Subject: Pocket quadcopter with propeller guards

Hello,

We sell small gadgets and gifts under our own brand, and have them made under contract. We want a mini quadcopter with propeller guards, without a camera, for children from eight up who fly it by sight in rooms and calm gardens. We plan 200,000 a year, at a works cost of 7 US dollars or less without the handset.

It is stored in a well in our handset, 80 mm square and 25 mm deep, with its guards on. It may weigh 17 g at most, so that a knock does no harm. One charge should give four and a half minutes of hovering. Our battery file covers one 3.7 V lithium cell and an average draw of 4.8 W. At full throttle it should lift one and a half times its own weight.

It must work with what we already have:
- the 2.4 GHz handset, at up to 40 m
- the 5 V charging lead, with a keyed two-pole JST SHL plug at 1.0 mm pitch
- clip-on landing skids, whose four pegs need 1.2 mm holes, 3 mm deep, on an 18.4 mm square

Children will pick it up by the guards, so a 4 N pull at any edge mustn't break or loosen them. It should survive a 1 m drop onto a hard floor. A blocked propeller must not overheat anything, and the whole must pass EN 62115. Expect 5 to 40 °C and damp air.

Propellers get lost. A parent must be able to fit a new one without glue, and see which goes where. The pilot must also see at dusk which end is the front.

Regards,
Product manager

---

**What the handset's well and a child's hand ask for**

1. **Loads.** I size for 15 g, under the 17 g limit, and count lift and draw again at 17 g in the check against the brief. Each propeller then carries 15 / 4 = 3.75 g, or 37 mN. A 1 m drop brings 0.015 x 9.81 x 1 = 0.15 J. The 4 N pull at the guard is 27 times the craft's weight, so handling sizes the guard, and flight doesn't.

**Four propellers in a square**

2. **Arms on the diagonals.** The shafts stand 23.5 mm from the middle, 33.2 mm apart. With arms square to the well, the same guard would measure 2 x (23.5 + 18.4) = 84 mm and not go in. On the diagonals it measures 70.6 mm.

3. **31.4 mm propellers.** They leave 1.8 mm between neighbouring tip circles. About 36 mm would just fit the 80 mm well. At equal thrust, torque grows with diameter, so the estimated 0.13 mN m in hover would become 0.13 x 36 / 31.4 = 0.15 mN m, all that the motor is rated for.

4. **Brushed coreless motors, direct drive.** A 6 x 12 mm motor is rated at 0.15 mN m, with a peak of 0.4. Full throttle needs about 0.25 mN m at 42,000 rpm. Two bronze bushes in each motor carry the shaft. Brushless motors would each need a three-phase driver, and gears would add pieces at every corner; the 7 dollar aim rules out both. Thrust and torque both go with speed squared. From an estimated 28,000 rpm in hover, the speeds give (42 / 28)² = 2.25 times the hover thrust at full throttle, and the torques 0.25 / 0.13 = 1.9 times, so I count on about twice.

**Four and a half minutes from a cell under the board**

5. **100 mAh pouch.** 4.8 W x 0.075 h / 3.7 V = 97 mAh. At 25C the cell gives 2.5 A, against 4 x 0.57 = 2.3 A at full throttle. A 150 mAh cell on the same footprint would be about 10.5 mm thick instead of 7, which, with the same 1.5 mm of room under the bay, makes the craft 26.1 mm high: too tall for the well.

6. **Current.** The slide switch is rated at 50 mA, so it only works the gate of a main MOSFET. A blocked motor would take 3.7 / 2.6 = 1.4 A. The controller reads the current in a shunt, holds the whole under 2.4 A and stops the motors when a rotor is blocked. At 2.4 A the shunt gives only 36 mV, too coarse to read directly, so an amplifier on the board raises it to 50 x 36 mV = 1.8 V.

**The circuit board is the frame**

7. **X-shaped board, 0.8 mm FR4.** A moulded frame with a small board would add a piece, its mass and longer wiring. Here the board's arms run out to rings round the motors. At the screw hole 3.7 mm of width is left. Full thrust, at the higher estimate of 2.25 x 37 = 83 mN, gives 0.083 N x 7.65 mm / (3.7 x 0.8² / 6) = 1.6 MPa, even without help from the shells.

8. **Two shells clamp it.** Four spigots on the upper shell pass through the board into the lower shell and locate all three. Four 1.2 mm screws on a 22.4 mm square go up into them.

9. **Motors held by the upper shell.** A routed ring can't hold a press fit, so it clears the can by 0.15 mm. Each can is pressed 3.6 mm into a cap with four sharp ribs, 5.9 mm across their crests. Thrust pushes it against the cap's end. Three legs of the lower shell steady it, and the leads leave between them.

10. **Cell bay.** It leaves 0.35 mm at the cell's ends and 0.5 mm at its sides. A 3 mm foam pad, squeezed to 2.2 mm, takes up the height and lets the pouch swell. The bay's floor is closed, because a child could touch the pouch through an open one. The skids' four sockets stand at the bay's corners.

**A guard that can be pulled**

11. **One piece for all four propellers.** Four single guards would mean four fittings, and no lobe could lean on its neighbour. The rim is 0.8 x 2.0 mm and clears the tips by 1.9 mm at the closest.

12. **Tapered struts.** Two struts, 1.5 mm wide, carry each lobe, and fall from 2.9 mm high at the collar to about 1.3. If one strut takes the whole 4 N, its worst section sees about 30 MPa. At 1.3 mm high throughout, it would see 4 x 13.7 / (1.5 x 1.3² / 6) = 130 MPa at the collar, far beyond PA6.

13. **Claws under the board.** Open collars spring over the motor caps, and eight claws catch 0.75 mm under flats on the board's tips. No screws or glue are needed.

**Propellers that a parent can change**

14. **Press fit at the end of the bore only.** The bore guides the 0.8 mm shaft at 0.82 mm and grips it over the last 0.8 mm, at 0.75 ± 0.03 mm. It goes on with an estimated 20 N. Raised dots on the clockwise propellers match dots on their motor caps.

**Seen and heard at a distance**

15. **Lights and radio.** An LED on each arm, green in front and red behind, shines through an amber window. A quarter-wave wire, about 30 mm long, lies curled under the canopy.

**Making, at 200,000 a year**

Apart from the foam pad, all the plastic pieces made for this craft are injection moulded, the shells, guard and propellers in two-plate moulds.

- Flight board: two-layer FR4, etched, routed and reflowed.
- Upper shell: high-impact polystyrene (HIPS), 0.8 mm wall, 1° draft.
- Lower shell: PA6, 0.7 mm wall, because its thin legs must bend and not snap.
- Light windows: clear polystyrene, which glues well to the styrene shell.
- Guard: PA6, for its springing claws. Nothing lies over the barbs, so the mould draws straight.
- Propellers: PA6, with a parting that follows the twist.
- Cell pad: self-adhesive foam, die cut.
- Bought: motors, taped cell with protection circuit, switch, charge socket, screws.

**Assembly**

1. Solder the switch under the board's rear edge and the charge socket above it.
2. Put the motors in from below, and solder their leads to open lands on the underside.
3. Stick on the pad. Solder the cell's leads on the upper face, then stick the cell to the pad.
4. Stand the motors in a nest and press the upper shell on.
5. Fit the lower shell, with the leads in their notches, and drive the screws.
6. Glue in the windows.
7. Push the guard down until its claws catch, then press on the propellers.

For service, the propellers pull off, and the guard follows when its claws are prised outward. The cell is soldered, so changing it is workshop work.

**Check against the brief**

- Volume of 200,000 a year: the processes suit it, but the capacity isn't shown. It takes 4 x 200,000 = 800,000 propellers and as many windows, so the moulds' cavities and the soldering places have to be worked out.
- Well, 80 x 80 x 25 mm: met as drawn, at 70.6 x 70.6 x 22.6 mm.
- Mass, 17 g: met as drawn. The nominal figure is 15 g, and the pieces add up to an estimated 14.9 g. The grilles and the thicker cell must fit in the 17 - 14.9 = 2.1 g left, which is to be checked.
- Hover, 4.5 minutes: missed on paper, and to be tested. 0.37 Wh / 4.8 W gives 4.6 minutes, with almost no reserve, and at 17 g the 5.4 W worked out below leave only 0.37 x 60 / 5.4 = 4.1 minutes. The cell must be thicker, within the 25 - 22.6 = 2.4 mm that the well leaves for it and the upper grille. At 17 g, with the draw worked out below, it needs 5.4 W x 0.075 h / 3.7 V = 109 mAh, or about 7.7 mm, before the grilles' loss and any reserve, so whether both fit is to be checked.
- One 3.7 V cell: met. Draw of 4.8 W: missed on paper, and to be tested; (4 x 0.32 + 0.04) A x 3.7 V = 4.9 W before the lights, which is slightly over and would use up that reserve. The grilles and the thicker cell add to the draw. At 17 g each motor gives 0.13 x 17 / 15 = 0.147 mN m and takes 0.147 / 0.5 + 0.06 = 0.354 A, so the whole draws (4 x 0.354 + 0.04) A x 3.7 V = 5.4 W, before the grilles' loss. That torque is nearly all of the rated 0.15 mN m, so the motors' warmth in hover is to be tested. Question to the buyer: can the battery file cover more, at least 5.4 W?
- Lift, 1.5 times the weight: to be tested; the estimate is about twice at 15 g. At 17 g the lower figure gives 1.9 x 15 / 17 = 1.7 times, so the grilles may cost a tenth of the thrust at most.
- Handset and 40 m: to be tested.
- Charging lead: met, with the matching SHL socket.
- Skids: places and depth met, with sockets on an 18.4 mm square and 3.5 mm deep. The bores taper, and with 1.2 mm at the mouth they would be only 1.14 mm wide at 3 mm depth. So they measure 1.2 mm at that depth and 1.26 mm at the mouth. The pegs' fit is to be tested.
- 4 N at the guard: missed on paper, and to be tested, with the claws, and with the pull between two lobes, where the rim bends and twists. There the sum already speaks against it: the struts' ends stand 44 mm apart, and even a straight rim held fast at both would see 4 x 44 / 8 / (0.8 x 2² / 6) = 41 MPa, about the yield of damp PA6, before the twist. The rim must be made stronger there, or be braced by the grilles. The claws' strain as they spring 0.75 mm is still to be calculated.
- 1 m drop: to be tested. A hard sideways knock at the guard is the doubtful case: the rim and struts must be sized for its energy, 0.17 J at 17 g.
- Blocked propeller and EN 62115: to be tested, with the cell's warmth over the closed floor.
- 5 to 40 °C and damp: to be tested, above all the propellers' grip.
- Propeller change: no glue, met. The dots mark the pairs, but they are small and black on black, so they need a contrasting colour, and seeing them is to be tested, as is fitting by hand. At the tightest fit the bore stretches 0.08 / 0.72 = 11%, which may crack it in time, and pressing it on takes about 1.6 times the usual force. A cracked hub can throw a propeller, and even at 0.75 mm the bore stretches 0.05 / 0.75 = 7%. A safe grip is therefore still missed: the bore's size and a closer tolerance must both be worked out from what PA6 bears and from the grip needed when it is damp and warm.
- Front seen at dusk: to be tested. Amber dulls the green of the front LEDs, so those two windows may have to be colourless.
- 7 dollars: not costed. Pieces, grilles and assembly time must be priced before release. The board as frame, direct drive, the one-piece guard and two-plate moulds serve it.

The blades are open from above and below. So near children that is a miss, and it may not stay. The guard must get grilles that keep fingers out on both sides, the upper one removable, at some cost in mass and thrust. Their openings and that cost have to be worked out.

A trade-off that I accept: the moulds for the guard and lower shell have slender shut-offs that need watching for wear.

Not yet in the model that follows:

- Holding up release: grilles, guard rim and struts, propeller bore, dots' colour, cell, costing, and the buyer's answer.

design.py (build123d, millimetres) builds the pieces and their assembly, and ends with product, the parts list, where each made piece names the folder of its shop programs. Its other words: bodies: what moves as one, the first standing still; joins: how the copies of a body hold; joints: a tree, each at 0 in the pose drawn; holds_by: the pair that keeps a setting, or hand, or load; stops: copies that meet at the end of a range; cables: drawn only; order: each copy with the way it comes from, and how far; show: about six seconds of the product at work; yearly: how many are made in a year; spec: the ratings, loads, sizes and flows of such a product; drives: what moves each axis; balances: it walks, flies, swims or balances; tolerances: datums, sizes and fits that matter, by piece. Part 1 of 2:

FILE: design.py
"""Pocket quadcopter with a one-piece propeller guard. It stands on its four feet, with the switch at the rear (-y)."""
import functools
import math
from typing import NamedTuple

from build123d import *


# ---- Layout. "Along" is measured from the middle along an arm, "across" square to it.
ARM = 23.5                                   # middle to motor shaft
ARM_ANGLES = (225, 315, 45, 135)             # rear left, rear right, front right, front left
ROTOR_NAMES = ("rear left rotor", "rear right rotor", "front right rotor", "front left rotor")
CLOCKWISE = (False, True, False, True)       # seen from above
BLADE_ANGLES = (-49, 33, -38, 43)
HALF_PITCH = ARM * math.cos(math.radians(45))
WAIST_AT, WAIST_R = 26.7, 16                 # the four arcs between the arms
BOARD_Z, BOARD_T = 11.4, 0.8
DECK_Z = BOARD_Z + BOARD_T
MOTOR_Z = 3.8
BLADE_Z = 19.5
WALL, LOWER_WALL = 0.8, 0.7                  # styrene above, nylon below
DRAFT = 1
SCREW_ALONG = 15.85


# ---- Both shells: a dome, rounded down to the waists, with a scallop along each side of each arm
class Hull(NamedTuple):
    crown: float         # height over the rim
    dome_r: float
    hood_r: float        # rounding of the hoods between the arms
    roof_r: float        # rounding across an arm
    roof_lift: float     # of that rounding over the dome: it leaves a strip of the dome on the arm
    flank_lean: float    # of the arms' sides
    hood_along: float    # where the scallops end, along an arm
    step_lean: float     # of the steps there


UPPER_HULL = Hull(crown=5.5, dome_r=92, hood_r=5.1, roof_r=7, roof_lift=0.2, flank_lean=22, hood_along=9.6, step_lean=5)
LOWER_HULL = Hull(crown=3.5, dome_r=160, hood_r=3, roof_r=6, roof_lift=-0.05, flank_lean=28, hood_along=8.2, step_lean=3)
RIM_LAND = 0.4
HOOD_PROUD, HOOD_HALF, HOOD_CORNER_R, HOOD_BLEND = 0.1, 4.5, 2.5, 2
FACET_AT, FACET_SLOPE, FACET_FALL = (8.9, 2.3), 28, 14      # the lower hoods' bevelled sides: how far out and how deep each starts, and its two slopes
POD_R = 4.75
LEAD_IN = 0.3
DOT_D, DOT_H, DOT_AT = 0.8, 0.2, 2.6         # raised dots pair the clockwise propellers with their motors

# ---- Upper shell (heights from its rim)
SKIRT_H, SKIRT_EDGE = 1.0, 0.3
CAP_R, CAP_EDGE, SHAFT_HOLE_D = 3.87, 0.6, 2.4
CAP_BORE_R, CRUSH_R, CRUSH_RIBS = 3.04, 2.95, 4      # sharp ribs, whose crests the 6 mm motor can flattens
BOSS_D, BOSS_H, BOSS_RIB, PILOT_D = 3.0, 1.6, 1.0, 0.95      # for a 1.2 thread-forming screw; it ends low, so that the light passes over it
SPIGOT_D, SPIGOT_H = 2.4, 1.5                # the boss goes on through the board into the lower shell, and locates both
ARM_CHANNEL = 3.2                            # between the two ribs that brace each arm from its boss to its cap
TOP_VENT = [(9.9, -1.55), (9.9, 1.55), (8.7, 1.55), (8.3, 0), (8.7, -1.55)]
VENT_SILL = 1.3
WINDOW_ALONG, WINDOW_T, GLUE_GAP = 16.3, 0.8, 0.03
WINDOW_TAPER, WINDOW_RAKE, WINDOW_LEDGE = 7, 6, 0.2      # its sides, raked toward the LED, and the ledges that it is glued on
WINDOW_OUTLINE = [(-2.5, 0), (-2.0, -1.4), (2.5, -1.2), (2.1, 0), (2.5, 1.2), (-2.0, 1.4)]
PORT_PLAY, PORT_SIDE_PLAY = 0.15, 0.35       # over and beside the socket and the switch

# ---- Lower shell (depths from its rim; it is drawn rim down)
CAGE_L, CAGE_W, CAGE_DEPTH, CAGE_EDGE = 19.1, 17.4, 9.9, 0.25
DIMPLE_AT, DIMPLE_D, DIMPLE_DEPTH = (-6.3, 6.2), 0.8, 0.1
SOCKET_PITCH, SOCKET_D, SOCKET_BORE, SOCKET_DEPTH = 18.4, 2.4, 1.2, 3.5     # for the pegs of the landing skids, which aren't fitted
PEG_L = 3                                    # the sockets' bores are true to size at this depth, and wider at the mouth
SOCKET_BLEND = 0.8
WELL_D, SCREW_HOLE_D, WELL_BOSS_D = 2.7, 1.5, 4.0
SCREW_SEAT = SPIGOT_H - BOARD_T + LOWER_WALL
ARM_EDGE, BOWL_BLEND = 1.5, 1.0
BOWL_DEPTH, BOWL_LIP_R, BOWL_MOUTH_R, BOWL_THROAT_R = 2.7, 3.8, 3.6, 3.2
POD_DEPTH, FOOT_D, FOOT_BLEND = 9.4, 2.0, 0.2
SPOKE_L, SPOKE_W, SPOKE_END_R, SPOKE_ROOT_R, SPOKE_EDGE = 3.95, 2.3, 0.95, 1.2, 0.15
SEAT_R, LEDGE_R, LEDGE_GAP = 3.1, 2.6, 0.1   # the legs steady the motor, and their ledges stop it short of its leads
LEAD_NOTCH_R, LEAD_NOTCH_L, LEAD_NOTCH_W, LEAD_NOTCH_SILL = 4.0, 2.2, 3.2, 0.5
TAB_RELIEF_W, TAB_RELIEF_DEPTH = 9.0, 0.6    # in the rim, over the switch's soldered tabs
FRONT_VENT = [(-1.2, 9.0), (1.2, 9.0), (2.0, 10.15), (-2.0, 10.15)]
REAR_VENT = [(-1.2, -9.0), (-1.7, -9.8), (1.7, -9.8), (1.2, -9.0)]
SIDE_VENT = [(9.75, -1.3), (10.15, -1.6), (10.15, 1.6), (9.75, 1.3)]

# ---- Guard (heights from the underside of its collars)
GUARD_Z = DECK_Z + SKIRT_H
LOBE_AT, LOBE_R, NOTCH_R = 16, 19.3, 1.2     # the lobes' centres lie a little inside the shafts
RIM_W, RIM_Z, RIM_H, RIM_EDGE = 0.8, 4.6, 2.0, 0.3
COLLAR_R, COLLAR_H, COLLAR_SPAN, COLLAR_GRIP = 4.5, 3.3, 264, 0.03      # the open collar is sprung over the cap
STRUT_ANGLE, STRUT_W, STRUT_ROOT_Z, STRUT_ROOT_T, STRUT_Z, STRUT_T, STRUT_EDGE = 28, 1.5, 0.1, 2.9, 1.7, 1.3, 0.2
KNEE_AT, KNEE_W, KNEE_T, KNEE_END = 16.9, 1.6, 1.3, 18.6
BAND_R, BAND_W, BAND_Z, BAND_T = 5.15, 0.65, 1.8, 0.8
CLAW_ANGLE, CLAW_R, CLAW_T, CLAW_W = 45, 5.3, 0.7, 2.0
BARB_W, BARB_H, BARB_LAND, BARB_PLAY = 1.0, 1.6, 0.3, 0.1
TAB_ARM, TAB_W, TAB_R = 135, 1.5, 6.5

# ---- Propellers (heights from the plane of the blades)
# radius, chord in plan, blade angle, thickness: as thin as the mould fills
BLADE = [(1.2, 2.2, 31, 0.6), (3.5, 3.1, 28, 0.55), (6.5, 3.9, 23, 0.5), (9.5, 4.3, 18, 0.5),
         (12.5, 3.9, 14, 0.5), (14.5, 2.85, 12, 0.45), (15.7, 1.7, 11, 0.3)]
BLADE_CAMBER, BLADE_EDGE = 0.06, 0.2         # the arch, as a share of the chord, and the edges' thickness
# place on the chord from the trailing edge, and the shares of the camber and of the thickness there
AEROFOIL = [(0, 0, 0), (0.15, 0.43, 0.75), (0.4, 0.89, 1), (0.7, 0.94, 1), (0.9, 0.44, 0.8), (1, 0, 0)]
HUB_D, HUB_HALF, HUB_TOP = 3.6, 1.1, 1.8
SPINNER_D, SPINNER_TOP = 2.2, 3.1
STEM_D, STEM_BOTTOM = 2.2, -2.4
BORE_D, BORE_LEAD_IN = 0.82, 0.15            # guides the 0.8 shaft
GRIP_D, GRIP_L, GRIP_BAND = 0.75, 0.8, 0.03  # the bore's tight end and its tolerance either way: it still grips when the nylon is damp and warm

# ---- Flight board
RING_R, RING_BORE, RING_BLEND = 4.9, 6.3, 1.0  # the motor passes the ring with room
TIP_AT, TIP_FLAT, TIP_EAR = 5.5, 5.25, 0.8   # each ring's end, the two flats under which the guard's barbs catch, and how far they pass the claws' line
BOARD_HOLE_D = SPIGOT_D + 0.2
LED_ALONG = 18.0                             # under the outer end of each window
MOTOR_PAD_ALONG, MOTOR_PAD_ACROSS = 18.7, 1.1      # open lands on the underside
CELL_HOLES = [(-8.7, 3.4), (-8.7, -3.0)]     # plus, minus: beside the cell, and soldered on the upper face
ANTENNA_PAD = (8.5, 2.0)

# ---- 0612 coreless motor (heights from the back of its end cap)
CAN_D, CAN_L, CAN_WALL = 6, 12, 0.25
SHAFT_D, SHAFT_OUT, SHAFT_PLAY, SHAFT_CHAMFER = 0.8, 5, 0.04, 0.1
END_CAP_T, END_CAP_L, BRUSH_ROOM_D = 0.7, 2.1, 4.2
STAKE_W, STAKE_DEPTH, STAKE_ANGLE = 0.8, 0.55, 45
LEAD_EXIT_R = 2.0
MOTOR_CLOCKS = (60, 60, -60, -60)            # where each motor's plus lead leaves it, from the line of its arm
SLEEVE_D, SLEEVE_FROM, NOSE_H = 2.0, 3.5, 0.4
BUSH_D, BUSH_L = 1.5, 1.2
MAGNET_D, MAGNET_FROM, MAGNET_L = 4.3, 3.8, 7.4
CUP_D, CUP_WALL, CUP_FROM, CUP_L, CUP_FLOOR = 5.2, 0.3, 2.4, 8.6, 0.8
COMMUTATOR_D, COMMUTATOR_FROM = 1.3, 0.9
BRUSH_D, BRUSH_L, BRUSH_Z = 0.15, 2.4, 1.5
BORE_END = MOTOR_Z + CAN_L + SHAFT_OUT - BLADE_Z      # the shaft's tip, over the plane of the blades

# ---- Cell, 701517 pouch (heights from its underside), and its pad
CELL_Z = BOARD_Z - CAGE_DEPTH + LOWER_WALL
CELL_L, CELL_W, CELL_T, CELL_EDGE = 17, 15, 7, 1.6
TERRACE_L, TERRACE_Z, TERRACE_T = 3.9, 0.9, 3.6     # the seal and protection circuit, at the -x end
TAPE_T, TAPE_TO = 0.06, 0.9
PAD_L, PAD_W, PAD_T, PAD_R = 12, 13, 3, 1    # squeezed to 2.2, it covers the pouch and lets it swell; the board has no parts there
PAD_X = TERRACE_L / 2

# ---- Slide switch (MSK-12C02 without pegs) and charge socket (JST SHL, two poles), at the rear edge of the board
SWITCH_L, SWITCH_W, SWITCH_H, SWITCH_FACE, SWITCH_WALL = 6.7, 2.7, 1.4, -10.4, 0.25
LEVER_W, LEVER_T, LEVER_OUT, SWITCH_THROW, SLIDER_L, SLIDER_PLAY = 1.3, 0.8, 1.6, 1.5, 3.2, 0.04
PORT_W, PORT_L, PORT_H, PORT_FACE, PORT_WALL, PORT_DEPTH = 4.8, 4.3, 1.9, -10.85, 0.35, 3.0
PORT_PITCH, PORT_PIN = 1.0, 0.25

# ---- Tapping screw 1.2 x 4.5
SCREW_D, SCREW_L, HEAD_D, HEAD_H, HEAD_EDGE = 1.2, 4.5, 2.3, 1.0, 0.4
CROSS_L, CROSS_W, CROSS_DEPTH = 1.9, 0.5, 0.65

# ---- Wires
MOTOR_LEAD_D, CELL_LEAD_D, ANTENNA_D = 0.55, 0.8, 0.4
CELL_LEAD_LANES = (-7.8, -6.6)
ANTENNA_CURL_R, ANTENNA_LIFT = 6.2, 2.6

LOW = (Align.CENTER, Align.CENTER, Align.MIN)


def tan(degrees):
    return math.tan(math.radians(degrees))


def polar(radius, degrees):
    return radius * math.cos(math.radians(degrees)), radius * math.sin(math.radians(degrees))


def on_arms(along=0, z=0):
    """A place on each arm, with x pointing outward."""
    return [Rot(0, 0, angle) * Pos(along, 0, z) for angle in ARM_ANGLES]


def drafted(plan, z0, z1, lean=DRAFT):
    """The plan, true to size at z0, extruded to z1 with sides that lean out on the way (in, if lean is negative)."""
    solids = []
    for face in plan.sketch_local.faces():
        with BuildPart() as prism:
            extrude(Pos(0, 0, z0) * face, amount=abs(z1 - z0), dir=(0, 0, z1 - z0))
            draft(prism.faces().filter_by(Plane.XY, reverse=True), Plane.XY.offset(z0), -lean if z1 > z0 else lean)
        solids.append(prism.part.solid())
    return solids


# ================================================================ shells
@functools.cache
def waist_cutter(hull, inset):
    """What lies outside one hood, about the centre of its waist arc."""
    foot, r, top = WAIST_R - HOOD_PROUD + inset, hull.hood_r - inset, hull.crown + 2
    with BuildPart() as cutter:
        with BuildSketch(Plane.XZ):
            with BuildLine():
                Polyline((foot + r, RIM_LAND + r), (foot + r + 1, RIM_LAND + r), (foot + r + 1, top), (0, top), (0, -1), (foot, -1), (foot, RIM_LAND))
                RadiusArc((foot, RIM_LAND), (foot + r, RIM_LAND + r), r)
            make_face()
        revolve(axis=Axis.Z)
    return cutter.part


@functools.cache
def flank_cutter(hull, inset):
    """What lies outside the leaning flanks of the arms, about the centre of a waist arc."""
    foot, top = WAIST_R + inset, hull.crown + 2
    land = RIM_LAND - inset * tan(hull.flank_lean / 2)
    with BuildPart() as cutter:
        with BuildSketch(Plane.XZ):
            Polygon((0, -1), (foot, -1), (foot, land), (foot + (top - land) * tan(hull.flank_lean), top), (0, top), align=None)
        revolve(axis=Axis.Z)
    return cutter.part


@functools.cache
def scallop_cutter(hull, inset):
    """All of the quarter x > 0, y > 0 that lies beyond the hoods and outside the arm."""
    side, corner, far = HOOD_HALF - inset, (hull.hood_along - inset) * math.sqrt(2), HALF_PITCH + 1
    r, centre = hull.roof_r - inset, hull.crown + hull.roof_lift - hull.roof_r
    eaves_y, eaves_z = polar(r, 10)
    with BuildPart() as arm:
        with BuildSketch(Plane.YZ):
            with BuildLine():
                ThreePointArc((-eaves_y, centre + eaves_z), (0, centre + r), (eaves_y, centre + eaves_z))
                Line((eaves_y, centre + eaves_z), (-eaves_y, centre + eaves_z))
            make_face()
        revolve(axis=Axis((0, 0, hull.crown - hull.dome_r), (0, 1, 0)), revolution_arc=math.degrees(math.asin((ARM + 3) / hull.dome_r)))
        with Locations(*(polar(WAIST_AT, a) for a in (-45, 45))):
            add(flank_cutter(hull, inset), mode=Mode.SUBTRACT)
    with BuildPart() as cutter:
        with BuildSketch(mode=Mode.PRIVATE) as plan:
            Polygon((side, far), (side, corner - side), (corner - side, side), (far, side), (far, far), align=None)
            fillet(plan.vertices().sort_by_distance((0, 0, 0))[:2], HOOD_CORNER_R + inset)
        add(drafted(plan, -0.1, hull.crown + 1, hull.step_lean))
        add(arm.part, rotation=(0, 0, 45), mode=Mode.SUBTRACT)
    return cutter.part


@functools.cache
def facet_cutter(inset):
    """What lies over the two bevelled sides of the lower hood at +y."""
    out, deep = FACET_AT
    facet = Plane((HOOD_HALF, out, deep), z_dir=(tan(FACET_SLOPE), tan(FACET_FALL), 1)).offset(-inset)
    with BuildPart() as cutter:
        with Locations((0, out - 1, 0)):
            Box(HOOD_HALF - inset + 0.05, HOOD_HALF, LOWER_HULL.crown + 1, align=Align.MIN)
        split(bisect_by=facet)
        mirror(about=Plane.YZ)
    return cutter.part


@functools.cache
def hull_body(hull, inset=0):
    """The body and arms of a shell, rim on z = 0; with an inset, the room inside them."""
    with BuildPart() as body:
        Box(2 * HALF_PITCH, 2 * HALF_PITCH, hull.crown + 1, align=LOW)
        with Locations((0, 0, hull.crown - hull.dome_r)):
            Sphere(hull.dome_r - inset, rotation=(0, 90, 0), mode=Mode.INTERSECT)
        with PolarLocations(WAIST_AT, 4):
            add(waist_cutter(hull, inset), mode=Mode.SUBTRACT)
        if hull is UPPER_HULL and not inset:
            dome = body.faces().filter_by(GeomType.SPHERE)[0]
            fillet([edge for edge in dome.edges() if edge.length > HALF_PITCH], HOOD_BLEND)
        with PolarLocations(0, 4):
            add(scallop_cutter(hull, inset), mode=Mode.SUBTRACT)
        if hull is LOWER_HULL and not inset:
            bellies = body.faces().filter_by(GeomType.TORUS).sort_by(SortBy.AREA)[-4:]
            fillet([edge for belly in bellies for edge in belly.edges() if edge.length > 2 * HOOD_HALF], ARM_EDGE)
        if hull is LOWER_HULL:
            with PolarLocations(0, 4):
                add(facet_cutter(inset), mode=Mode.SUBTRACT)
    return body.part


def window_seat():
    """The middle of a light window's top face, leaning with the arm, in an arm's frame on the upper shell."""
    lean = math.asin(WINDOW_ALONG / UPPER_HULL.dome_r)
    return Pos(WINDOW_ALONG, 0, UPPER_HULL.crown - UPPER_HULL.dome_r * (1 - math.cos(lean))) * Rot(0, math.degrees(lean), 0)


def window_plan(depth, play=0.0):
    """A light window's outline, so deep under its top face."""
    with BuildSketch() as plan:
        with Locations((depth * tan(WINDOW_RAKE), 0)):
            Polygon(*WINDOW_OUTLINE, align=None)
        if depth or play:
            offset(amount=play - depth * tan(WINDOW_TAPER), kind=Kind.INTERSECTION)
    return plan.sketch


@functools.cache
def window_wedge(play=0.0, above=0.0):
    with BuildPart() as wedge:
        for depth in (-above, WINDOW_T):
            with BuildSketch(Plane.XY.offset(-depth)):
                add(window_plan(depth, play))
        loft()
    return wedge.part


def make_light_window():
    """Its underside is frosted, and spreads the LED's light over the whole window."""
    with BuildPart() as window:
        add(window_wedge())
    return window.part


def light_well():
    """The room between a window and the top of the screw's boss, in an arm's frame."""
    under = (window_seat() * Pos(0, 0, -WINDOW_T)).position
    with BuildSketch() as plan:
        with Locations((under.X, 0)):
            add(window_plan(WINDOW_T, -WINDOW_LEDGE))
    return drafted(plan, under.Z + 0.6, BOSS_H, -DRAFT)


@functools.cache
def dot():
    """It stands on z = 0, with a root in what lies under it."""
    with BuildPart() as pip:
        Cone(DOT_D / 2 + DOT_H / 2, DOT_D / 2 - DOT_H / 2, 2 * DOT_H)
    return pip.part


def barb_ways():
    """Two grooves in the rim of a pod, for the barbs of the guard."""
    with BuildSketch() as grooves:
        with PolarLocations(COLLAR_R + 0.45, 2, start_angle=-CLAW_ANGLE, angular_range=4 * CLAW_ANGLE):
            Rectangle(1, BARB_W + 0.3)
    return drafted(grooves, 0, BOWL_DEPTH)


@functools.cache
def motor_cap(clockwise):
    top = MOTOR_Z + CAN_L - DECK_Z + WALL
    with BuildPart() as cap:
        with BuildSketch(Plane.XZ) as section:
            Polygon((0, 0), (POD_R, 0), (POD_R, SKIRT_H), (CAP_R, SKIRT_H), (CAP_R - (top - SKIRT_H) * tan(DRAFT), top), (0, top), align=None)
            fillet(section.vertices().sort_by_distance((CAP_R, top, 0))[0], CAP_EDGE)
            fillet(section.vertices().sort_by_distance((POD_R, SKIRT_H, 0))[0], SKIRT_EDGE)
        revolve(axis=Axis.Z)
        add(barb_ways(), mode=Mode.SUBTRACT)
        if clockwise:
            with Locations((DOT_AT, 0, top)):
                add(dot())
    return cap.part


@functools.cache
def upper_outside():
    """The upper shell as a solid, with all that is formed from above."""
    with BuildPart() as shell:
        add(hull_body(UPPER_HULL))
        for pod, clockwise in zip(on_arms(ARM), CLOCKWISE):
            add(pod * motor_cap(clockwise))
        with Locations(*(arm * window_seat() for arm in on_arms())):
            add(window_wedge(GLUE_GAP, 0.3), mode=Mode.SUBTRACT)
        with Locations(*on_arms()):
            add(light_well(), mode=Mode.SUBTRACT)
        with BuildSketch(mode=Mode.PRIVATE) as vents:
            with PolarLocations(0, 3, angular_range=270):
                Polygon(*TOP_VENT, align=None)
        add(drafted(vents, VENT_SILL, UPPER_HULL.crown), mode=Mode.SUBTRACT)
        with Locations(*on_arms(SCREW_ALONG, -SPIGOT_H)):
            Cone(SPIGOT_D / 2 - SPIGOT_H * tan(DRAFT), SPIGOT_D / 2, SPIGOT_H, align=LOW)
        chamfer(shell.edges().group_by(Axis.Z)[0], LEAD_IN / 2)
    return shell.part


@functools.cache
def upper_room():
    """The room inside the upper shell, with the ribbed motor seats, the screws' pilots and the socket's port."""
    depth = MOTOR_Z + CAN_L - DECK_Z
    with BuildPart() as rib:
        with BuildSketch(Plane.XY.offset(LEAD_IN)):
            Polygon((0, 0), (LEAD_IN, -LEAD_IN), (LEAD_IN, LEAD_IN), align=None)
        extrude(amount=depth)
        split(bisect_by=Plane((0, 0, 3 * LEAD_IN), z_dir=(3, 0, 1)))
    with BuildPart() as pilot:
        with BuildSketch(Plane.XZ):
            Polygon((0, -SPIGOT_H), (SCREW_D / 2 + 0.05, -SPIGOT_H), (PILOT_D / 2, LEAD_IN - SPIGOT_H), (PILOT_D / 2, BOSS_H), (0, BOSS_H), align=None)
        revolve(axis=Axis.Z)
    with BuildPart() as seat:
        with BuildSketch(Plane.XZ):
            Polygon((0, 0), (CAP_BORE_R + LEAD_IN, 0), (CAP_BORE_R + (depth - LEAD_IN) * tan(DRAFT), LEAD_IN), (CAP_BORE_R, depth),
                    (SHAFT_HOLE_D / 2, depth), (SHAFT_HOLE_D / 2 - WALL * tan(DRAFT), depth + WALL), (0, depth + WALL), align=None)
        revolve(axis=Axis.Z)
        with PolarLocations(CRUSH_R, CRUSH_RIBS, start_angle=180 / CRUSH_RIBS):
            add(rib.part, mode=Mode.SUBTRACT)
    with BuildPart() as room:
        add(hull_body(UPPER_HULL, WALL))
        with BuildSketch(mode=Mode.PRIVATE) as bosses:
            with Locations(*on_arms(SCREW_ALONG)):
                Circle(BOSS_D / 2)
                Rectangle(BOSS_RIB, 2 * BOSS_D)
        add(drafted(bosses, 0, UPPER_HULL.crown), mode=Mode.SUBTRACT)
        with BuildSketch(mode=Mode.PRIVATE) as braces:
            with Locations(*on_arms((SCREW_ALONG + ARM) / 2)):
                with GridLocations(0, ARM_CHANNEL + BOSS_D, 1, 2):
                    Rectangle(ARM - SCREW_ALONG, BOSS_D)
        add(drafted(braces, 0, UPPER_HULL.crown), mode=Mode.SUBTRACT)
        with Locations(*on_arms(ARM)):
            add(seat.part)
        with Locations(*on_arms(SCREW_ALONG)):
            add(pilot.part)
        with BuildSketch():
            with Locations((0, PORT_FACE + PORT_L / 2 - 0.3)):
                Rectangle(PORT_W + 2 * PORT_SIDE_PLAY, PORT_L + 1.2)
        extrude(amount=PORT_H + PORT_PLAY, taper=3)
    return room.part


def make_upper_shell():
    with BuildPart() as shell:
        add(upper_outside())
        add(upper_room(), mode=Mode.SUBTRACT)
    return shell.part


@functools.cache
def motor_bowl():
    with BuildPart() as bowl:
        with BuildSketch(Plane.XZ):
            with BuildLine():
                Polyline((BOWL_LIP_R, BOWL_DEPTH), (0, BOWL_DEPTH), (0, 0), (POD_R, 0), (POD_R, RIM_LAND))
                TangentArc((POD_R, RIM_LAND), (BOWL_LIP_R, BOWL_DEPTH), tangent=(0, 1))
            make_face()
        revolve(axis=Axis.Z)
    return bowl.part


@functools.cache
def motor_pod():
    """The solid from which the motor's seat leaves three legs, their Y-shaped floor and a foot."""
    with BuildPart() as pod:
        with BuildSketch(mode=Mode.PRIVATE) as floor:
            with PolarLocations(SPOKE_L / 2, 3):
                Rectangle(SPOKE_L, SPOKE_W)
            fillet(floor.vertices().sort_by_distance((0, 0, 0))[-6:], SPOKE_END_R)
            fillet(floor.vertices().sort_by_distance((0, 0, 0))[:3], SPOKE_ROOT_R)
        add(drafted(floor, POD_DEPTH, RIM_LAND))
        fillet(pod.edges().group_by(Axis.Z)[-1], SPOKE_EDGE)
        with Locations((0, 0, POD_DEPTH)):
            Cone(FOOT_D / 2, FOOT_D / 2 - 0.05, BOARD_Z - POD_DEPTH, align=LOW)
        root = pod.edges(Select.LAST).filter_by(GeomType.CIRCLE).sort_by(Axis.Z)[0]
        fillet(root, FOOT_BLEND)
        fillet(pod.edges().group_by(Axis.Z)[-1], 0.3 * FOOT_D)
    return pod.part


@functools.cache
def battery_cage():
    with BuildPart() as cage:
        with BuildSketch(mode=Mode.PRIVATE) as floor:
            Rectangle(CAGE_L, CAGE_W)
            with GridLocations(SOCKET_PITCH, SOCKET_PITCH, 2, 2):
                Circle(SOCKET_D / 2)
            fillet([v for v in floor.vertices() if abs(abs(v.X) - CAGE_L / 2) < 0.01 or abs(abs(v.Y) - CAGE_W / 2) < 0.01], SOCKET_BLEND)
        add(drafted(floor, CAGE_DEPTH, 1))
        fillet(cage.edges().group_by(Axis.Z)[-1], CAGE_EDGE)
        with Locations((0, 0, CAGE_DEPTH - SOCKET_DEPTH)):
            with GridLocations(SOCKET_PITCH, SOCKET_PITCH, 2, 2):
                Cone(SOCKET_BORE / 2 - (SOCKET_DEPTH - PEG_L) * tan(0.6), SOCKET_BORE / 2 + PEG_L * tan(0.6), SOCKET_DEPTH, align=LOW, mode=Mode.SUBTRACT)
        with Locations((*DIMPLE_AT, CAGE_DEPTH - DIMPLE_DEPTH)):
            Cone(DIMPLE_D / 2 - DIMPLE_DEPTH, DIMPLE_D / 2, DIMPLE_DEPTH, align=LOW, mode=Mode.SUBTRACT)
    return cage.part


@functools.cache
def lower_outside():
    """The lower shell as a solid, rim on z = 0, with all that is formed from the side of the feet."""
    with BuildPart() as shell:
        add(hull_body(LOWER_HULL))
        with Locations(*on_arms(ARM)):
            add(motor_bowl())
        necks = new_edges(hull_body(LOWER_HULL), *(pod * motor_bowl() for pod in on_arms(ARM)), combined=shell.part)
        fillet([edge for edge in necks if edge.center().Z > RIM_LAND], BOWL_BLEND)
        add(battery_cage())
        with Locations(*on_arms(ARM)):
            add(motor_pod())
            add(barb_ways(), mode=Mode.SUBTRACT)
        with Locations(*on_arms(SCREW_ALONG, SCREW_SEAT)):
            Cone(WELL_D / 2, WELL_D / 2 + 2 * tan(DRAFT), 2, align=LOW, mode=Mode.SUBTRACT)
        with Locations(*on_arms(SCREW_ALONG)):
            Cylinder(SCREW_HOLE_D / 2, SCREW_SEAT, align=LOW, mode=Mode.SUBTRACT)
        with BuildSketch(mode=Mode.PRIVATE) as vents:
            Polygon(*FRONT_VENT, align=None)
            Polygon(*REAR_VENT, align=None)
            with PolarLocations(0, 2):
                Polygon(*SIDE_VENT, align=None)
        add(drafted(vents, 0, LOWER_HULL.crown), mode=Mode.SUBTRACT)
        with BuildSketch(mode=Mode.PRIVATE) as notches:
            with Locations(*on_arms(ARM - LEAD_NOTCH_R + LEAD_NOTCH_L / 2)):
                RectangleRounded(LEAD_NOTCH_L, LEAD_NOTCH_W, 1)
        add(drafted(notches, LEAD_NOTCH_SILL, BOWL_DEPTH + 0.1), mode=Mode.SUBTRACT)
    return shell.part


@functools.cache
def lower_room():
    """The room inside the lower shell, with the cell's bay, the motor seats, the spigots' seats and the switch's port."""
    ledge, floor = BOARD_Z - MOTOR_Z + LEDGE_GAP, POD_DEPTH - WALL
    with BuildPart() as seat:
        with BuildSketch(Plane.XZ):
            Polygon((0, 0), (BOWL_MOUTH_R, 0), (BOWL_THROAT_R, BOWL_DEPTH - 0.7), (SEAT_R, ledge), (LEDGE_R, ledge),
                    (LEDGE_R - 0.05, floor), (0, floor), align=None)
        revolve(axis=Axis.Z)
    with BuildPart() as spigot_seat:
        with BuildSketch(Plane.XZ):
            Polygon((0, 0), (BOARD_HOLE_D / 2 + LEAD_IN / 2, 0), (SPIGOT_D / 2 + 0.07, LEAD_IN), (SPIGOT_D / 2 + 0.05, SPIGOT_H - BOARD_T),
                    (0, SPIGOT_H - BOARD_T), align=None)
        revolve(axis=Axis.Z)
    with BuildPart() as room:
        add(hull_body(LOWER_HULL, LOWER_WALL))
        with BuildSketch(mode=Mode.PRIVATE) as bosses:
            with Locations(*on_arms(SCREW_ALONG)):
                Circle(WELL_BOSS_D / 2)
                Rectangle(WELL_D, 2 * WELL_BOSS_D)
        add(drafted(bosses, 0, LOWER_HULL.crown), mode=Mode.SUBTRACT)
        with BuildSketch(mode=Mode.PRIVATE) as bay:
            RectangleRounded(CAGE_L - 2 * LOWER_WALL, CAGE_W - 2 * LOWER_WALL, 0.8)
        add(drafted(bay, CAGE_DEPTH - LOWER_WALL, 0))
        fillet(room.edges().group_by(Axis.Z)[-1], LOWER_WALL / 2)
        with GridLocations(SOCKET_PITCH, SOCKET_PITCH, 2, 2):        # the skid sockets' posts are cored from inside
            Cone(SOCKET_BORE / 2, SOCKET_BORE / 2 - 0.05, CAGE_DEPTH - SOCKET_DEPTH - WALL, align=LOW)
        with Locations(*on_arms(ARM)):
            add(seat.part)
        with Locations(*on_arms(SCREW_ALONG)):
            add(spigot_seat.part)
        with BuildSketch():
            with Locations((0, SWITCH_FACE + SWITCH_W / 2)):
                Rectangle(TAB_RELIEF_W, SWITCH_W + 2 * PORT_SIDE_PLAY)
        extrude(amount=TAB_RELIEF_DEPTH, taper=3)
        with BuildSketch():
            with Locations((0, SWITCH_FACE + SWITCH_W / 2 - 0.8)):
                Rectangle(SWITCH_L + 2 * PORT_SIDE_PLAY, SWITCH_W + 0.6)
        extrude(amount=SWITCH_H + PORT_PLAY, taper=3)
    return room.part


def make_lower_shell():
    with BuildPart() as shell:
        add(lower_outside())
        add(lower_room(), mode=Mode.SUBTRACT)
    return shell.part


# ================================================================ guard
@functools.cache
def guard_claw():
    """A leg that hangs from the side of a strut, with a barb that catches under the board's tip; leg and collar spring to let it pass.
    Nothing lies over the barb, so the mould draws straight."""
    catch, side = BOARD_Z - GUARD_Z - BARB_PLAY, BARB_W / 2
    with BuildPart() as claw:
        with BuildSketch(Plane.XY.offset(catch - BARB_H)):
            Polygon((CLAW_R, side), (CLAW_R, side - CLAW_W), (CLAW_R + CLAW_T, side - CLAW_W), (CLAW_R + CLAW_T, side - CLAW_T / 2), align=None)
        extrude(amount=BAND_Z + BAND_T - catch + BARB_H)
        with BuildSketch(Plane.XZ):
            Polygon((CLAW_R, catch - BARB_H), (CLAW_R, catch), (COLLAR_R, catch), (COLLAR_R, catch - BARB_LAND), align=None)
        extrude(amount=side, both=True)
    return claw.part


@functools.cache
def guard_strut():
    """A bar that tapers from the collar, and the knee that rises from it to the rim."""
    top, rim_top = STRUT_Z + STRUT_T, RIM_Z + RIM_H - 2 * RIM_EDGE
    with BuildPart() as strut:
        for along, low, high in ((CAP_R + 0.25, STRUT_ROOT_Z, STRUT_ROOT_Z + STRUT_ROOT_T), (KNEE_AT - KNEE_T / 2, STRUT_Z + 0.05, top)):
            with BuildSketch(Plane.YZ.offset(along)) as bar:
                with Locations((0, (low + high) / 2)):
                    Rectangle(STRUT_W, high - low)
                chamfer(bar.vertices().group_by(Axis.Y)[-1], STRUT_EDGE)
        loft()
        with BuildSketch(Plane.XZ):
            Polygon((KNEE_AT - KNEE_T, STRUT_Z), (KNEE_AT, STRUT_Z), (KNEE_END, RIM_Z - 0.3), (KNEE_END, RIM_Z + RIM_H / 3),
                    (KNEE_END - RIM_W / 2, rim_top), (KNEE_END - RIM_W - 0.2, RIM_Z + RIM_H / 3), (KNEE_AT - KNEE_T, top + 0.1), align=None)
        extrude(amount=KNEE_W / 2, both=True)
    return strut.part


@functools.cache
def guard_mount():
    """What holds one lobe: an open collar for the motor cap, two struts, the band between them and two claws."""
    with BuildPart() as mount:
        with BuildSketch(Plane.XZ.rotated((0, 0, -COLLAR_SPAN / 2))) as collar:
            bore = CAP_R - COLLAR_GRIP
            Polygon((bore, 0), (COLLAR_R, 0), (COLLAR_R, COLLAR_H), (bore - COLLAR_H * tan(DRAFT), COLLAR_H), align=None)
            fillet(collar.vertices().group_by(Axis.Y)[-1], 0.2)
            chamfer(collar.vertices().sort_by_distance((0, 0, 0))[0], 0.2)
        revolve(axis=Axis.Z, revolution_arc=COLLAR_SPAN)
        with BuildSketch(Plane.XZ.rotated((0, 0, -STRUT_ANGLE))):
            with Locations((BAND_R + BAND_W / 2, BAND_Z + BAND_T / 2)):
                Rectangle(BAND_W, BAND_T)
        revolve(axis=Axis.Z, revolution_arc=2 * STRUT_ANGLE)
        for hand in (-1, 1):
            add(guard_strut(), rotation=(0, 0, hand * STRUT_ANGLE))
        claw = add(guard_claw(), rotation=(0, 0, CLAW_ANGLE))
        mirror(claw, about=Plane.XZ)
    return mount.part


def clover(less):
    """The four lobes and their notches, smaller all round by less."""
    with BuildSketch() as plan:
        with GridLocations(2 * LOBE_AT, 2 * LOBE_AT, 2, 2):
            Circle(LOBE_R - less)
        Rectangle(2 * LOBE_AT, 2 * LOBE_AT)
        fillet([v for v in plan.vertices() if min(abs(v.X), abs(v.Y)) < 0.01], NOTCH_R + less)
    return plan.sketch


def make_guard():
    with BuildPart() as guard:
        with BuildSketch(Plane.XY.offset(RIM_Z)):
            add(clover(0))
            add(clover(RIM_W), mode=Mode.SUBTRACT)
        extrude(amount=RIM_H)
        levels = guard.edges().group_by(Axis.Z)
        fillet(levels[0] + levels[-1], RIM_EDGE)
        with Locations(*on_arms(ARM)):
            add(guard_mount())
        with Locations(Rot(0, 0, TAB_ARM) * Pos(ARM + (BAND_R + TAB_R + 0.2) / 2, 0, BAND_Z)):
            Box(TAB_R - BAND_R - 0.2, TAB_W, BAND_T, align=LOW)
    return guard.part


# ================================================================ propellers
def camber_line(chord, angle):
    """The middle line of a blade's section, from the trailing edge to the leading edge, which is the higher one."""
    return [((place - 0.5) * chord, ((place - 0.5) * tan(angle) + arch * BLADE_CAMBER) * chord) for place, arch, _ in AEROFOIL]


@functools.cache
def blade():
    """One thin, cambered blade along +x, for anticlockwise running."""
    with BuildPart() as wing:
        for radius, chord, angle, thick in BLADE:
            halves = [(BLADE_EDGE + share * (thick - BLADE_EDGE)) / 2 / math.cos(math.radians(angle)) for _, _, share in AEROFOIL]
            back, face = ([(y, z + side * half) for (y, z), half in zip(camber_line(chord, angle), halves)] for side in (1, -1))
            with BuildSketch(Plane.YZ.offset(radius)):
                with BuildLine():
                    Spline(*back)
                    Line(back[-1], face[-1])
                    Spline(*face[::-1])
                    Line(face[0], back[0])
                make_face()
        loft()
    return wing.part


@functools.cache
def propeller_outside(dotted):
    """An anticlockwise propeller without its bore."""
    with BuildPart() as propeller:
        with BuildSketch(Plane.XZ):
            with BuildLine():
                Polyline((0, SPINNER_TOP), (0, STEM_BOTTOM), (STEM_D / 2 - 0.05, STEM_BOTTOM), (STEM_D / 2, -HUB_HALF - 0.3),
                         (HUB_D / 2, -HUB_HALF), (HUB_D / 2, HUB_HALF))
                RadiusArc((HUB_D / 2, HUB_HALF), (SPINNER_D / 2, HUB_TOP), -1.2)
                TangentArc((0, SPINNER_TOP), (SPINNER_D / 2 - 0.02, SPINNER_TOP - 1), tangent=(1, 0))
                Line((SPINNER_D / 2 - 0.02, SPINNER_TOP - 1), (SPINNER_D / 2, HUB_TOP))
            make_face()
        revolve(axis=Axis.Z)
        with PolarLocations(0, 2):
            add(blade())
        if dotted:
            with Locations((0, 0, BLADE[0][3] / 2 + 0.1)):
                with PolarLocations(DOT_AT, 2):
                    add(dot())
    return propeller.part


@functools.cache
def propeller_bore():
    """The shaft bottoms in it, which sets the propeller's height."""
    grip = BORE_END - SHAFT_CHAMFER - GRIP_L
    with BuildPart() as bore:
        with BuildSketch(Plane.XZ):
            Polygon((0, STEM_BOTTOM), (BORE_D / 2 + BORE_LEAD_IN, STEM_BOTTOM), (BORE_D / 2, STEM_BOTTOM + 2 * BORE_LEAD_IN),
                    (BORE_D / 2, grip - BORE_LEAD_IN), (GRIP_D / 2, grip), (GRIP_D / 2, BORE_END), (0, BORE_END), align=None)
        revolve(axis=Axis.Z)
    return bore.part


def make_propeller_ccw():
    with BuildPart() as propeller:
        add(propeller_outside(dotted=False))
        add(propeller_bore(), mode=Mode.SUBTRACT)
    return propeller.part


def make_propeller_cw():
    with BuildPart() as propeller:
        add(propeller_outside(dotted=True))
        add(propeller_bore(), mode=Mode.SUBTRACT)
        mirror(about=Plane.XZ, mode=Mode.REPLACE)
    return propeller.part


# ================================================================ board and pad
def make_flight_board():
    corner = (TIP_AT, TIP_FLAT * math.sqrt(2) - TIP_AT)
    ear = [(Rot(0, 0, CLAW_ANGLE) * Pos(*at)).position for at in ((TIP_FLAT, TIP_EAR), (TIP_FLAT - 1, TIP_EAR + 1))]
    half_tip = [corner, *((at.X, at.Y) for at in ear)]
    with BuildPart() as board:
        with BuildSketch() as plan:
            Rectangle(2 * HALF_PITCH, 2 * HALF_PITCH)
            with PolarLocations(WAIST_AT, 4):
                Circle(WAIST_R, mode=Mode.SUBTRACT)
            with Locations(*on_arms(ARM)):
                Circle(RING_R)
                Polygon(*[(x, -y) for x, y in half_tip[::-1]], *half_tip, align=None)
            fillet([v for v in plan.vertices() if ARM - RING_R < math.hypot(v.X, v.Y) < ARM - 2], RING_BLEND)
            with Locations(*on_arms(ARM)):
                Circle(RING_BORE / 2, mode=Mode.SUBTRACT)
            with Locations(*on_arms(SCREW_ALONG)):
                Circle(BOARD_HOLE_D / 2, mode=Mode.SUBTRACT)
        extrude(amount=BOARD_T)
    return board.part


def make_cell_pad():
    with BuildPart() as pad:
        with BuildSketch():
            RectangleRounded(PAD_L, PAD_W, PAD_R)
        extrude(amount=PAD_T)
    return pad.part


# ================================================================ bought units
def make_motor_can():
    inner = CAN_D / 2 - CAN_WALL
    with BuildPart() as can:
        with BuildSketch(Plane.XZ) as section:
            Polygon((inner, END_CAP_T), (CAN_D / 2, END_CAP_T), (CAN_D / 2, CAN_L), (SLEEVE_D / 2, CAN_L), (SLEEVE_D / 2, CAN_L + NOSE_H),
                    (BUSH_D / 2, CAN_L + NOSE_H), (BUSH_D / 2, SLEEVE_FROM), (SLEEVE_D / 2, SLEEVE_FROM), (SLEEVE_D / 2, CAN_L - 2 * CAN_WALL),
                    (inner, CAN_L - 2 * CAN_WALL), align=None)
            fillet(section.vertices().sort_by_distance((CAN_D / 2, CAN_L, 0))[0], 0.4)
        revolve(axis=Axis.Z)
        with Locations((0, 0, END_CAP_T - CAN_WALL)):
            with PolarLocations(CAN_D / 2 - STAKE_DEPTH / 2 - 0.02, 4, start_angle=STAKE_ANGLE):
                Box(STAKE_DEPTH - 0.1, STAKE_W - 0.2, CAN_WALL, align=LOW)
    return can.part


def make_motor_end_cap():
    with BuildPart() as cap:
        Cylinder(CAN_D / 2, END_CAP_T, align=LOW)
        Cylinder(CAN_D / 2 - CAN_WALL, END_CAP_L, align=LOW)
        with Locations((0, 0, END_CAP_T)):
            Cylinder(BRUSH_ROOM_D / 2, END_CAP_L, align=LOW, mode=Mode.SUBTRACT)
        with PolarLocations(CAN_D / 2, 4, start_angle=STAKE_ANGLE):
            Box(2 * STAKE_DEPTH, STAKE_W, END_CAP_T, align=LOW, mode=Mode.SUBTRACT)
        with PolarLocations(LEAD_EXIT_R, 2):
            Cylinder(MOTOR_LEAD_D / 2 + 0.1, END_CAP_T / 2, align=LOW, mode=Mode.SUBTRACT)
        with Locations((0, 0, BRUSH_Z)):         # two wire brushes, either side of the commutator
            with Locations(*(Rot(0, 0, a) * Pos(BRUSH_L / 3 + 0.1, (COMMUTATOR_D + BRUSH_D) / 2) for a in (0, 180))):
                Box(BRUSH_L, BRUSH_D, BRUSH_D)
    return cap.part


def make_motor_magnet():
    with BuildPart() as magnet:
        with BuildSketch(Plane.XY.offset(MAGNET_FROM)):
            Circle(MAGNET_D / 2)
            Circle(SLEEVE_D / 2, mode=Mode.SUBTRACT)
        extrude(amount=MAGNET_L)
    return magnet.part


def make_motor_bush():
    with BuildPart() as bush:
        with BuildSketch():
            Circle(BUSH_D / 2)
            Circle((SHAFT_D + SHAFT_PLAY) / 2, mode=Mode.SUBTRACT)
        extrude(amount=BUSH_L)
    return bush.part


def make_motor_rotor():
    """Shaft, commutator and the self-supporting cup winding."""
    floor, cup = CUP_FROM + CUP_FLOOR, CUP_D / 2
    with BuildPart() as rotor:
        with BuildSketch(Plane.XZ):
            Polygon((0, END_CAP_T + 0.03), (SHAFT_D / 2, END_CAP_T + 0.03), (SHAFT_D / 2, COMMUTATOR_FROM), (COMMUTATOR_D / 2, COMMUTATOR_FROM),
                    (COMMUTATOR_D / 2, CUP_FROM), (cup, CUP_FROM), (cup, CUP_FROM + CUP_L), (cup - CUP_WALL, CUP_FROM + CUP_L), (cup - CUP_WALL, floor),
                    (COMMUTATOR_D / 2, floor), (COMMUTATOR_D / 2, SLEEVE_FROM - 0.05), (SHAFT_D / 2, SLEEVE_FROM - 0.05),
                    (SHAFT_D / 2, CAN_L + SHAFT_OUT), (0, CAN_L + SHAFT_OUT), align=None)
        revolve(axis=Axis.Z)
        chamfer(rotor.edges().group_by(Axis.Z)[-1], SHAFT_CHAMFER)
    return rotor.part


@functools.cache
def pouch(less):
    """The cell's outline, smaller all round by less."""
    with BuildPart() as cell:
        with Locations((TERRACE_L / 2, 0, CELL_T / 2)):
            Box(CELL_L - TERRACE_L - 2 * less, CELL_W - 2 * less, CELL_T - 2 * less)
        fillet(cell.edges().filter_by(Axis.X), CELL_EDGE - less)
        fillet(cell.edges().group_by(Axis.X)[0] + cell.edges().group_by(Axis.X)[-1], 0.7 - less)
        with BuildSketch(Plane.YZ.offset(less - CELL_L / 2)):
            with Locations((0, TERRACE_Z + TERRACE_T / 2)):
                RectangleRounded(CELL_W - 2 - 2 * less, TERRACE_T - 2 * less, 1 - less)
        extrude(amount=TERRACE_L + 1)
    return cell.part


def make_cell():
    with BuildPart() as cell:
        add(pouch(0))
        add(make_cell_tape(), mode=Mode.SUBTRACT)
    return cell.part

@functools.cache
def make_cell_tape():
    with BuildPart() as tape:
        add(pouch(0))
        add(pouch(TAPE_T), mode=Mode.SUBTRACT)
        split(bisect_by=Plane.YZ.offset(TAPE_TO), keep=Keep.BOTTOM)
    return tape.part


def make_switch_body():
    """Its lever's face lies on y = 0, and the board on top of it."""
    with BuildPart() as body:
        with Locations((0, SWITCH_W / 2)):
            Box(SWITCH_L, SWITCH_W, SWITCH_H, align=LOW)
        with Locations((0, SWITCH_W / 2, SWITCH_H / 2)):
            Box(SLIDER_L + SWITCH_THROW, SWITCH_W - 2 * SWITCH_WALL, LEVER_T + 2 * SLIDER_PLAY, mode=Mode.SUBTRACT)
        with Locations((0, 0, SWITCH_H / 2)):
            Box(LEVER_W + SWITCH_THROW + 0.2, 2 * SWITCH_WALL, LEVER_T + 2 * SLIDER_PLAY, mode=Mode.SUBTRACT)
    return body.part


def make_switch_lever():
    with BuildPart() as lever:
        with BuildSketch(Plane.XY.offset((SWITCH_H - LEVER_T) / 2)) as plan:
            with Locations((0, SWITCH_W / 2)):
                Rectangle(SLIDER_L, SWITCH_W - 2 * SWITCH_WALL - 2 * SLIDER_PLAY)
            with Locations((0, (1 - LEVER_OUT) / 2)):
                Rectangle(LEVER_W, LEVER_OUT + 1)
            fillet(plan.vertices().group_by(Axis.Y)[0], 0.2)
        extrude(amount=LEVER_T)
    return lever.part


def make_charge_socket():
    """Its mouth lies on y = 0."""
    with BuildPart() as socket:
        with Locations((0, PORT_L / 2)):
            Box(PORT_W, PORT_L, PORT_H, align=LOW)
        with Locations((0, PORT_DEPTH / 2, PORT_H / 2)):
            Box(PORT_W - 3 * PORT_WALL, PORT_DEPTH, PORT_H - 2 * PORT_WALL, mode=Mode.SUBTRACT)
        with Locations((0, PORT_DEPTH / 2, PORT_H - 1.5 * PORT_WALL)):      # keyway
            Box(PORT_PITCH, PORT_DEPTH, 2 * PORT_WALL, mode=Mode.SUBTRACT)
        with Locations(*((x * PORT_PITCH / 2, PORT_DEPTH - 0.9, PORT_H / 2) for x in (-1, 1))):
            Box(PORT_PIN, 1.8, PORT_PIN)
    return socket.part


def make_screw():
    with BuildPart() as screw:
        with BuildSketch(Plane.XZ) as section:
            Polygon((0, -SCREW_L), (SCREW_D / 8, -SCREW_L), (SCREW_D / 2, 0.8 * SCREW_D - SCREW_L), (SCREW_D / 2, 0), (HEAD_D / 2, 0),
                    (HEAD_D / 2, HEAD_H), (0, HEAD_H), align=None)
            fillet(section.vertices().sort_by_distance((HEAD_D / 2, HEAD_H, 0))[0], HEAD_EDGE)
        revolve(axis=Axis.Z)
        for angle in (0, 90):
            with BuildSketch(Plane.XZ.rotated((0, 0, angle))):
                Polygon((-CROSS_W / 2, HEAD_H - CROSS_DEPTH), (CROSS_W / 2, HEAD_H - CROSS_DEPTH), (CROSS_L / 2, HEAD_H), (-CROSS_L / 2, HEAD_H), align=None)
            extrude(amount=CROSS_W / 2, both=True, mode=Mode.SUBTRACT)
    return screw.part


if __name__ == "__main__":
    motors = [place * Rot(0, 0, clock) for place, clock in zip(on_arms(ARM, MOTOR_Z), MOTOR_CLOCKS)]
    rotors = [Pos(*polar(ARM, arm), BLADE_Z) * Rot(0, 0, angle) for arm, angle in zip(ARM_ANGLES, BLADE_ANGLES)]
    can, end_cap, magnet, bush, rotor = make_motor_can(), make_motor_end_cap(), make_motor_magnet(), make_motor_bush(), make_motor_rotor()
    window, screw, ccw, cw = make_light_window(), make_screw(), make_propeller_ccw(), make_propeller_cw()
    assembly = Compound(children=[
        Location((0, 0, BOARD_Z)) * make_flight_board(),  # Flight board-1
        Location((0, 0, BOARD_Z), (0, 180, 0)) * make_lower_shell(),  # Lower shell-1
        Location((0, 0, DECK_Z)) * make_upper_shell(),  # Upper shell-1
        *[arm * window_seat() * window for arm in on_arms(z=DECK_Z)],  # Light window
        Location((0, 0, GUARD_Z)) * make_guard(),  # Guard-1
        *[place * ccw for place in rotors[0::2]],  # Propeller CCW
        *[place * cw for place in rotors[1::2]],  # Propeller CW
        *[place * can for place in motors],  # Motor can
        *[place * end_cap for place in motors],  # Motor end cap
        *[place * magnet for place in motors],  # Motor magnet
        *[place * Pos(0, 0, z) * bush for place in motors for z in (SLEEVE_FROM, CAN_L + NOSE_H - BUSH_L)],  # Motor bush
        *[place * rotor for place in motors],  # Motor rotor
        Location((0, 0, CELL_Z)) * make_cell(),  # Cell-1
        Location((0, 0, CELL_Z)) * make_cell_tape(),  # Cell tape-1
        Location((PAD_X, 0, BOARD_Z - PAD_T)) * make_cell_pad(),  # Cell pad-1
        Location((0, SWITCH_FACE, BOARD_Z - SWITCH_H)) * make_switch_body(),  # Switch body-1
        Location((SWITCH_THROW / 2, SWITCH_FACE, BOARD_Z - SWITCH_H)) * make_switch_lever(),  # Switch lever-1
        Location((0, PORT_FACE, DECK_Z)) * make_charge_socket(),  # Charge socket-1
        *[place * Rot(180, 0, 0) * screw for place in on_arms(SCREW_ALONG, BOARD_Z - SCREW_SEAT)],  # Screw
    ])


def on_arm(angle, along, across, z):
    x, y = polar(1, angle)
    return [along * x - across * y, along * y + across * x, z]


def wire(diameter, colour, way):
    return {"d": diameter, "finish": f"{colour} plastic", "through": [["frame", list(at), list(heading)] for at, heading in way]}


def motor_lead(angle, clock, pole, colour):
    """From the end cap behind a spoke, up the window that faces the arm, through the notch and flat onto its land. pole: 1 plus, -1 minus."""
    side = pole if clock > 0 else -pole          # of the arm, on which it leaves the motor
    x, y = polar(pole * LEAD_EXIT_R, clock)
    low, upright = MOTOR_Z - WALL / 2, ARM - CAN_D / 2 - MOTOR_LEAD_D
    if pole > 0:
        way = [((ARM + x, y, MOTOR_Z - 0.1), (-1, 0, -0.6)), ((ARM - 0.6, y, low), (-1, -0.1 * side, 0))]
    else:
        way = [((ARM + x, y, MOTOR_Z - 0.1), (-1, -0.6 * side, -0.7))]
    way += [((ARM - 2.6, side * 0.9, low), (-1, -0.4 * side, 0.1)),
            ((upright, side * 0.6, low + 1.3), (0, -0.1 * side, 1)),
            ((upright - (0.5 if side != pole and pole > 0 else -0.15), (side + pole) * 0.3, BOARD_Z - 5), (0, 0.3 * (pole - side) / 2, 1)),
            ((upright + 0.15, pole * 0.6, BOARD_Z - 2.2), (0, 0.1 * pole, 1)),
            ((MOTOR_PAD_ALONG - 0.3, pole * MOTOR_PAD_ACROSS, BOARD_Z - MOTOR_LEAD_D / 2), (-1, 0.1 * pole, 0.1))]
    return wire(MOTOR_LEAD_D, colour, [(on_arm(angle, *at), on_arm(angle, *heading)) for at, heading in way])


def cell_lead(hole, lane, colour):
    """From the far end of the terrace, slack along its top, and up through its hole in the board."""
    way, top = math.copysign(1, hole[1]), CELL_Z + TERRACE_Z + TERRACE_T
    return wire(CELL_LEAD_D, colour, [((lane, -way * (CELL_W / 2 - 1.5), top), (0, way, 0.3)),
                                      ((lane, hole[1] - way * 3, top + CELL_LEAD_D), (0, way, 0.1)),
                                      ((*hole, BOARD_Z), (0, 0, 1))])


def antenna():
    """A quarter wave, laid in a curl under the canopy."""
    curl = [((*polar(ANTENNA_CURL_R, a), DECK_Z + ANTENNA_LIFT), (*polar(1, a + 90), 0)) for a in (45, 135, 225, 270)]
    return wire(ANTENNA_D, "white", [((*ANTENNA_PAD, DECK_Z), (-0.4, 0.2, 1)), *curl])


MOTOR = "0612 coreless DC motor 3.7 V 2 W, 0.8 shaft, with leads"
CELL = "lithium polymer pouch cell 701517, 3.7 V 100 mAh 25C, taped, with protection circuit and leads"
SWITCH = "slide switch MSK-12C02 with detent, without pegs, 12 V 50 mA"
UNITS = range(1, 5)
UP, DOWN = [0, 0, 1], [0, 0, -1]
PROPELLERS = ["Propeller CCW-1", "Propeller CW-1", "Propeller CCW-2", "Propeller CW-2"]
SENSES = [-1 if clockwise else 1 for clockwise in CLOCKWISE]


def spin(*turns):
    """Each rotor so many turns from the start, in its own sense."""
    return {name: 360 * sense * n for name, sense, n in zip(ROTOR_NAMES, SENSES, turns)}


product = {
    "name": "Pocket quadcopter with propeller guard",
    "yearly": 200000,
    "pieces": {
        "Flight board": {"folder": "flight_board", "material": "FR4", "finish": "#1478b4 plastic"},
        "Lower shell": {"folder": "lower_shell", "material": "PA6", "finish": "black plastic"},
        "Upper shell": {"folder": "upper_shell", "material": "HIPS", "finish": "black plastic"},
        "Light window": {"folder": "light_window", "material": "PS", "finish": "clear #d9a035 plastic"},
        "Guard": {"folder": "guard", "material": "PA6", "finish": "black plastic"},
        "Propeller CCW": {"folder": "propeller_ccw", "material": "PA6", "finish": "black plastic"},
        "Propeller CW": {"folder": "propeller_cw", "material": "PA6", "finish": "black plastic"},
        "Cell pad": {"folder": "cell_pad", "material": "foam", "finish": "dark grey foam"},
        "Motor can": {"bought": MOTOR, "material": "steel", "finish": "nickel", "grams": 0.5},
        "Motor end cap": {"bought": MOTOR, "material": "PA6", "finish": "#f3e2cc plastic", "grams": 0.06},
        "Motor magnet": {"bought": MOTOR, "material": "NdFeB", "finish": "steel", "grams": 0.52},
        "Motor bush": {"bought": MOTOR, "material": "sintered bronze", "finish": "bronze", "grams": 0.01},
        "Motor rotor": {"bought": MOTOR, "material": "steel", "finish": "copper", "grams": 0.25},      # steel shaft with a copper winding
        "Cell": {"bought": CELL, "material": "aluminium", "finish": "aluminium", "grams": 2.86},    # a filled pouch of aluminium laminate
        "Cell tape": {"bought": CELL, "material": "polyimide", "finish": "#e8960c plastic", "grams": 0.04},
        "Switch body": {"bought": SWITCH, "material": "steel", "finish": "dark grey steel", "grams": 0.07},
        "Switch lever": {"bought": SWITCH, "material": "PA6", "finish": "#c89c64 plastic", "grams": 0.01},
        "Charge socket": {"bought": "keyed socket JST SM02B-SHLS-TF, two poles at 1.0 mm, 1 A", "material": "PA6", "finish": "#f0e8d8 plastic", "grams": 0.04},
        "Screw": {"bought": "TAPPING 1.2x4.5", "finish": "blackened steel"},
    },
    "bodies": {
        "frame": ["Flight board-1", "Lower shell-1", "Upper shell-1", "Guard-1"],
        **{name: [f"Motor rotor-{n}", propeller] for n, name, propeller in zip(UNITS, ROTOR_NAMES, PROPELLERS)},
        "switch": ["Switch lever-1"],
    },
    "joins": [
        *[[f"Motor can-{n}", "Upper shell-1", "press"] for n in UNITS],
        *[[propeller, f"Motor rotor-{n}", "press"] for n, propeller in zip(UNITS, PROPELLERS)],
        *[[f"Light window-{n}", "Upper shell-1", "glue"] for n in UNITS],
        ["Switch body-1", "Flight board-1", "solder"],
        ["Charge socket-1", "Flight board-1", "solder"],
        *[["Cell pad-1", other, "glue"] for other in ("Flight board-1", "Cell-1")],        # self-adhesive on both faces
        ["Guard-1", "Flight board-1", "snap"],           # it comes off when the claws are prised outward
    ],
    "joints": [
        *[{"name": name, "type": "hinge", "on": "frame", "moves": name, "at": on_arm(angle, ARM, 0, MOTOR_Z + CAN_L), "axis": UP}
          for name, angle in zip(ROTOR_NAMES, ARM_ANGLES)],
        {"name": "power", "type": "slide", "on": "frame", "moves": "switch", "at": [SWITCH_THROW / 2, SWITCH_FACE, BOARD_Z - SWITCH_H / 2],
         "axis": [-1, 0, 0], "range": [0, SWITCH_THROW], "holds_by": ["Switch lever-1", "Switch body-1"]},
    ],
    "stops": [{"joint": "power", "at": at, "between": ["Switch lever-1", "Switch body-1"]} for at in (0, SWITCH_THROW)],
    # Direct drive. The motor has 2.6 ohm and 0.5 mN m an ampere, and its friction takes 0.06 A. At 3.7 V it gives the rated 0.15 mN m with 0.36 A,
    #   0.25 mN m at 42,000 rpm with 0.57 A (full throttle), and the peak of 0.4 mN m with 0.86 A, up to 28,000 rpm. Blocked, it would take 1.4 A.
    "drives": [{"joint": name, "by": [f"Motor can-{n}", f"Motor rotor-{n}"], "rated": 0.00015, "peak": 0.0004, "speed": 252000, "brake": False}
               for n, name in zip(UNITS, ROTOR_NAMES)],
    "balances": True,
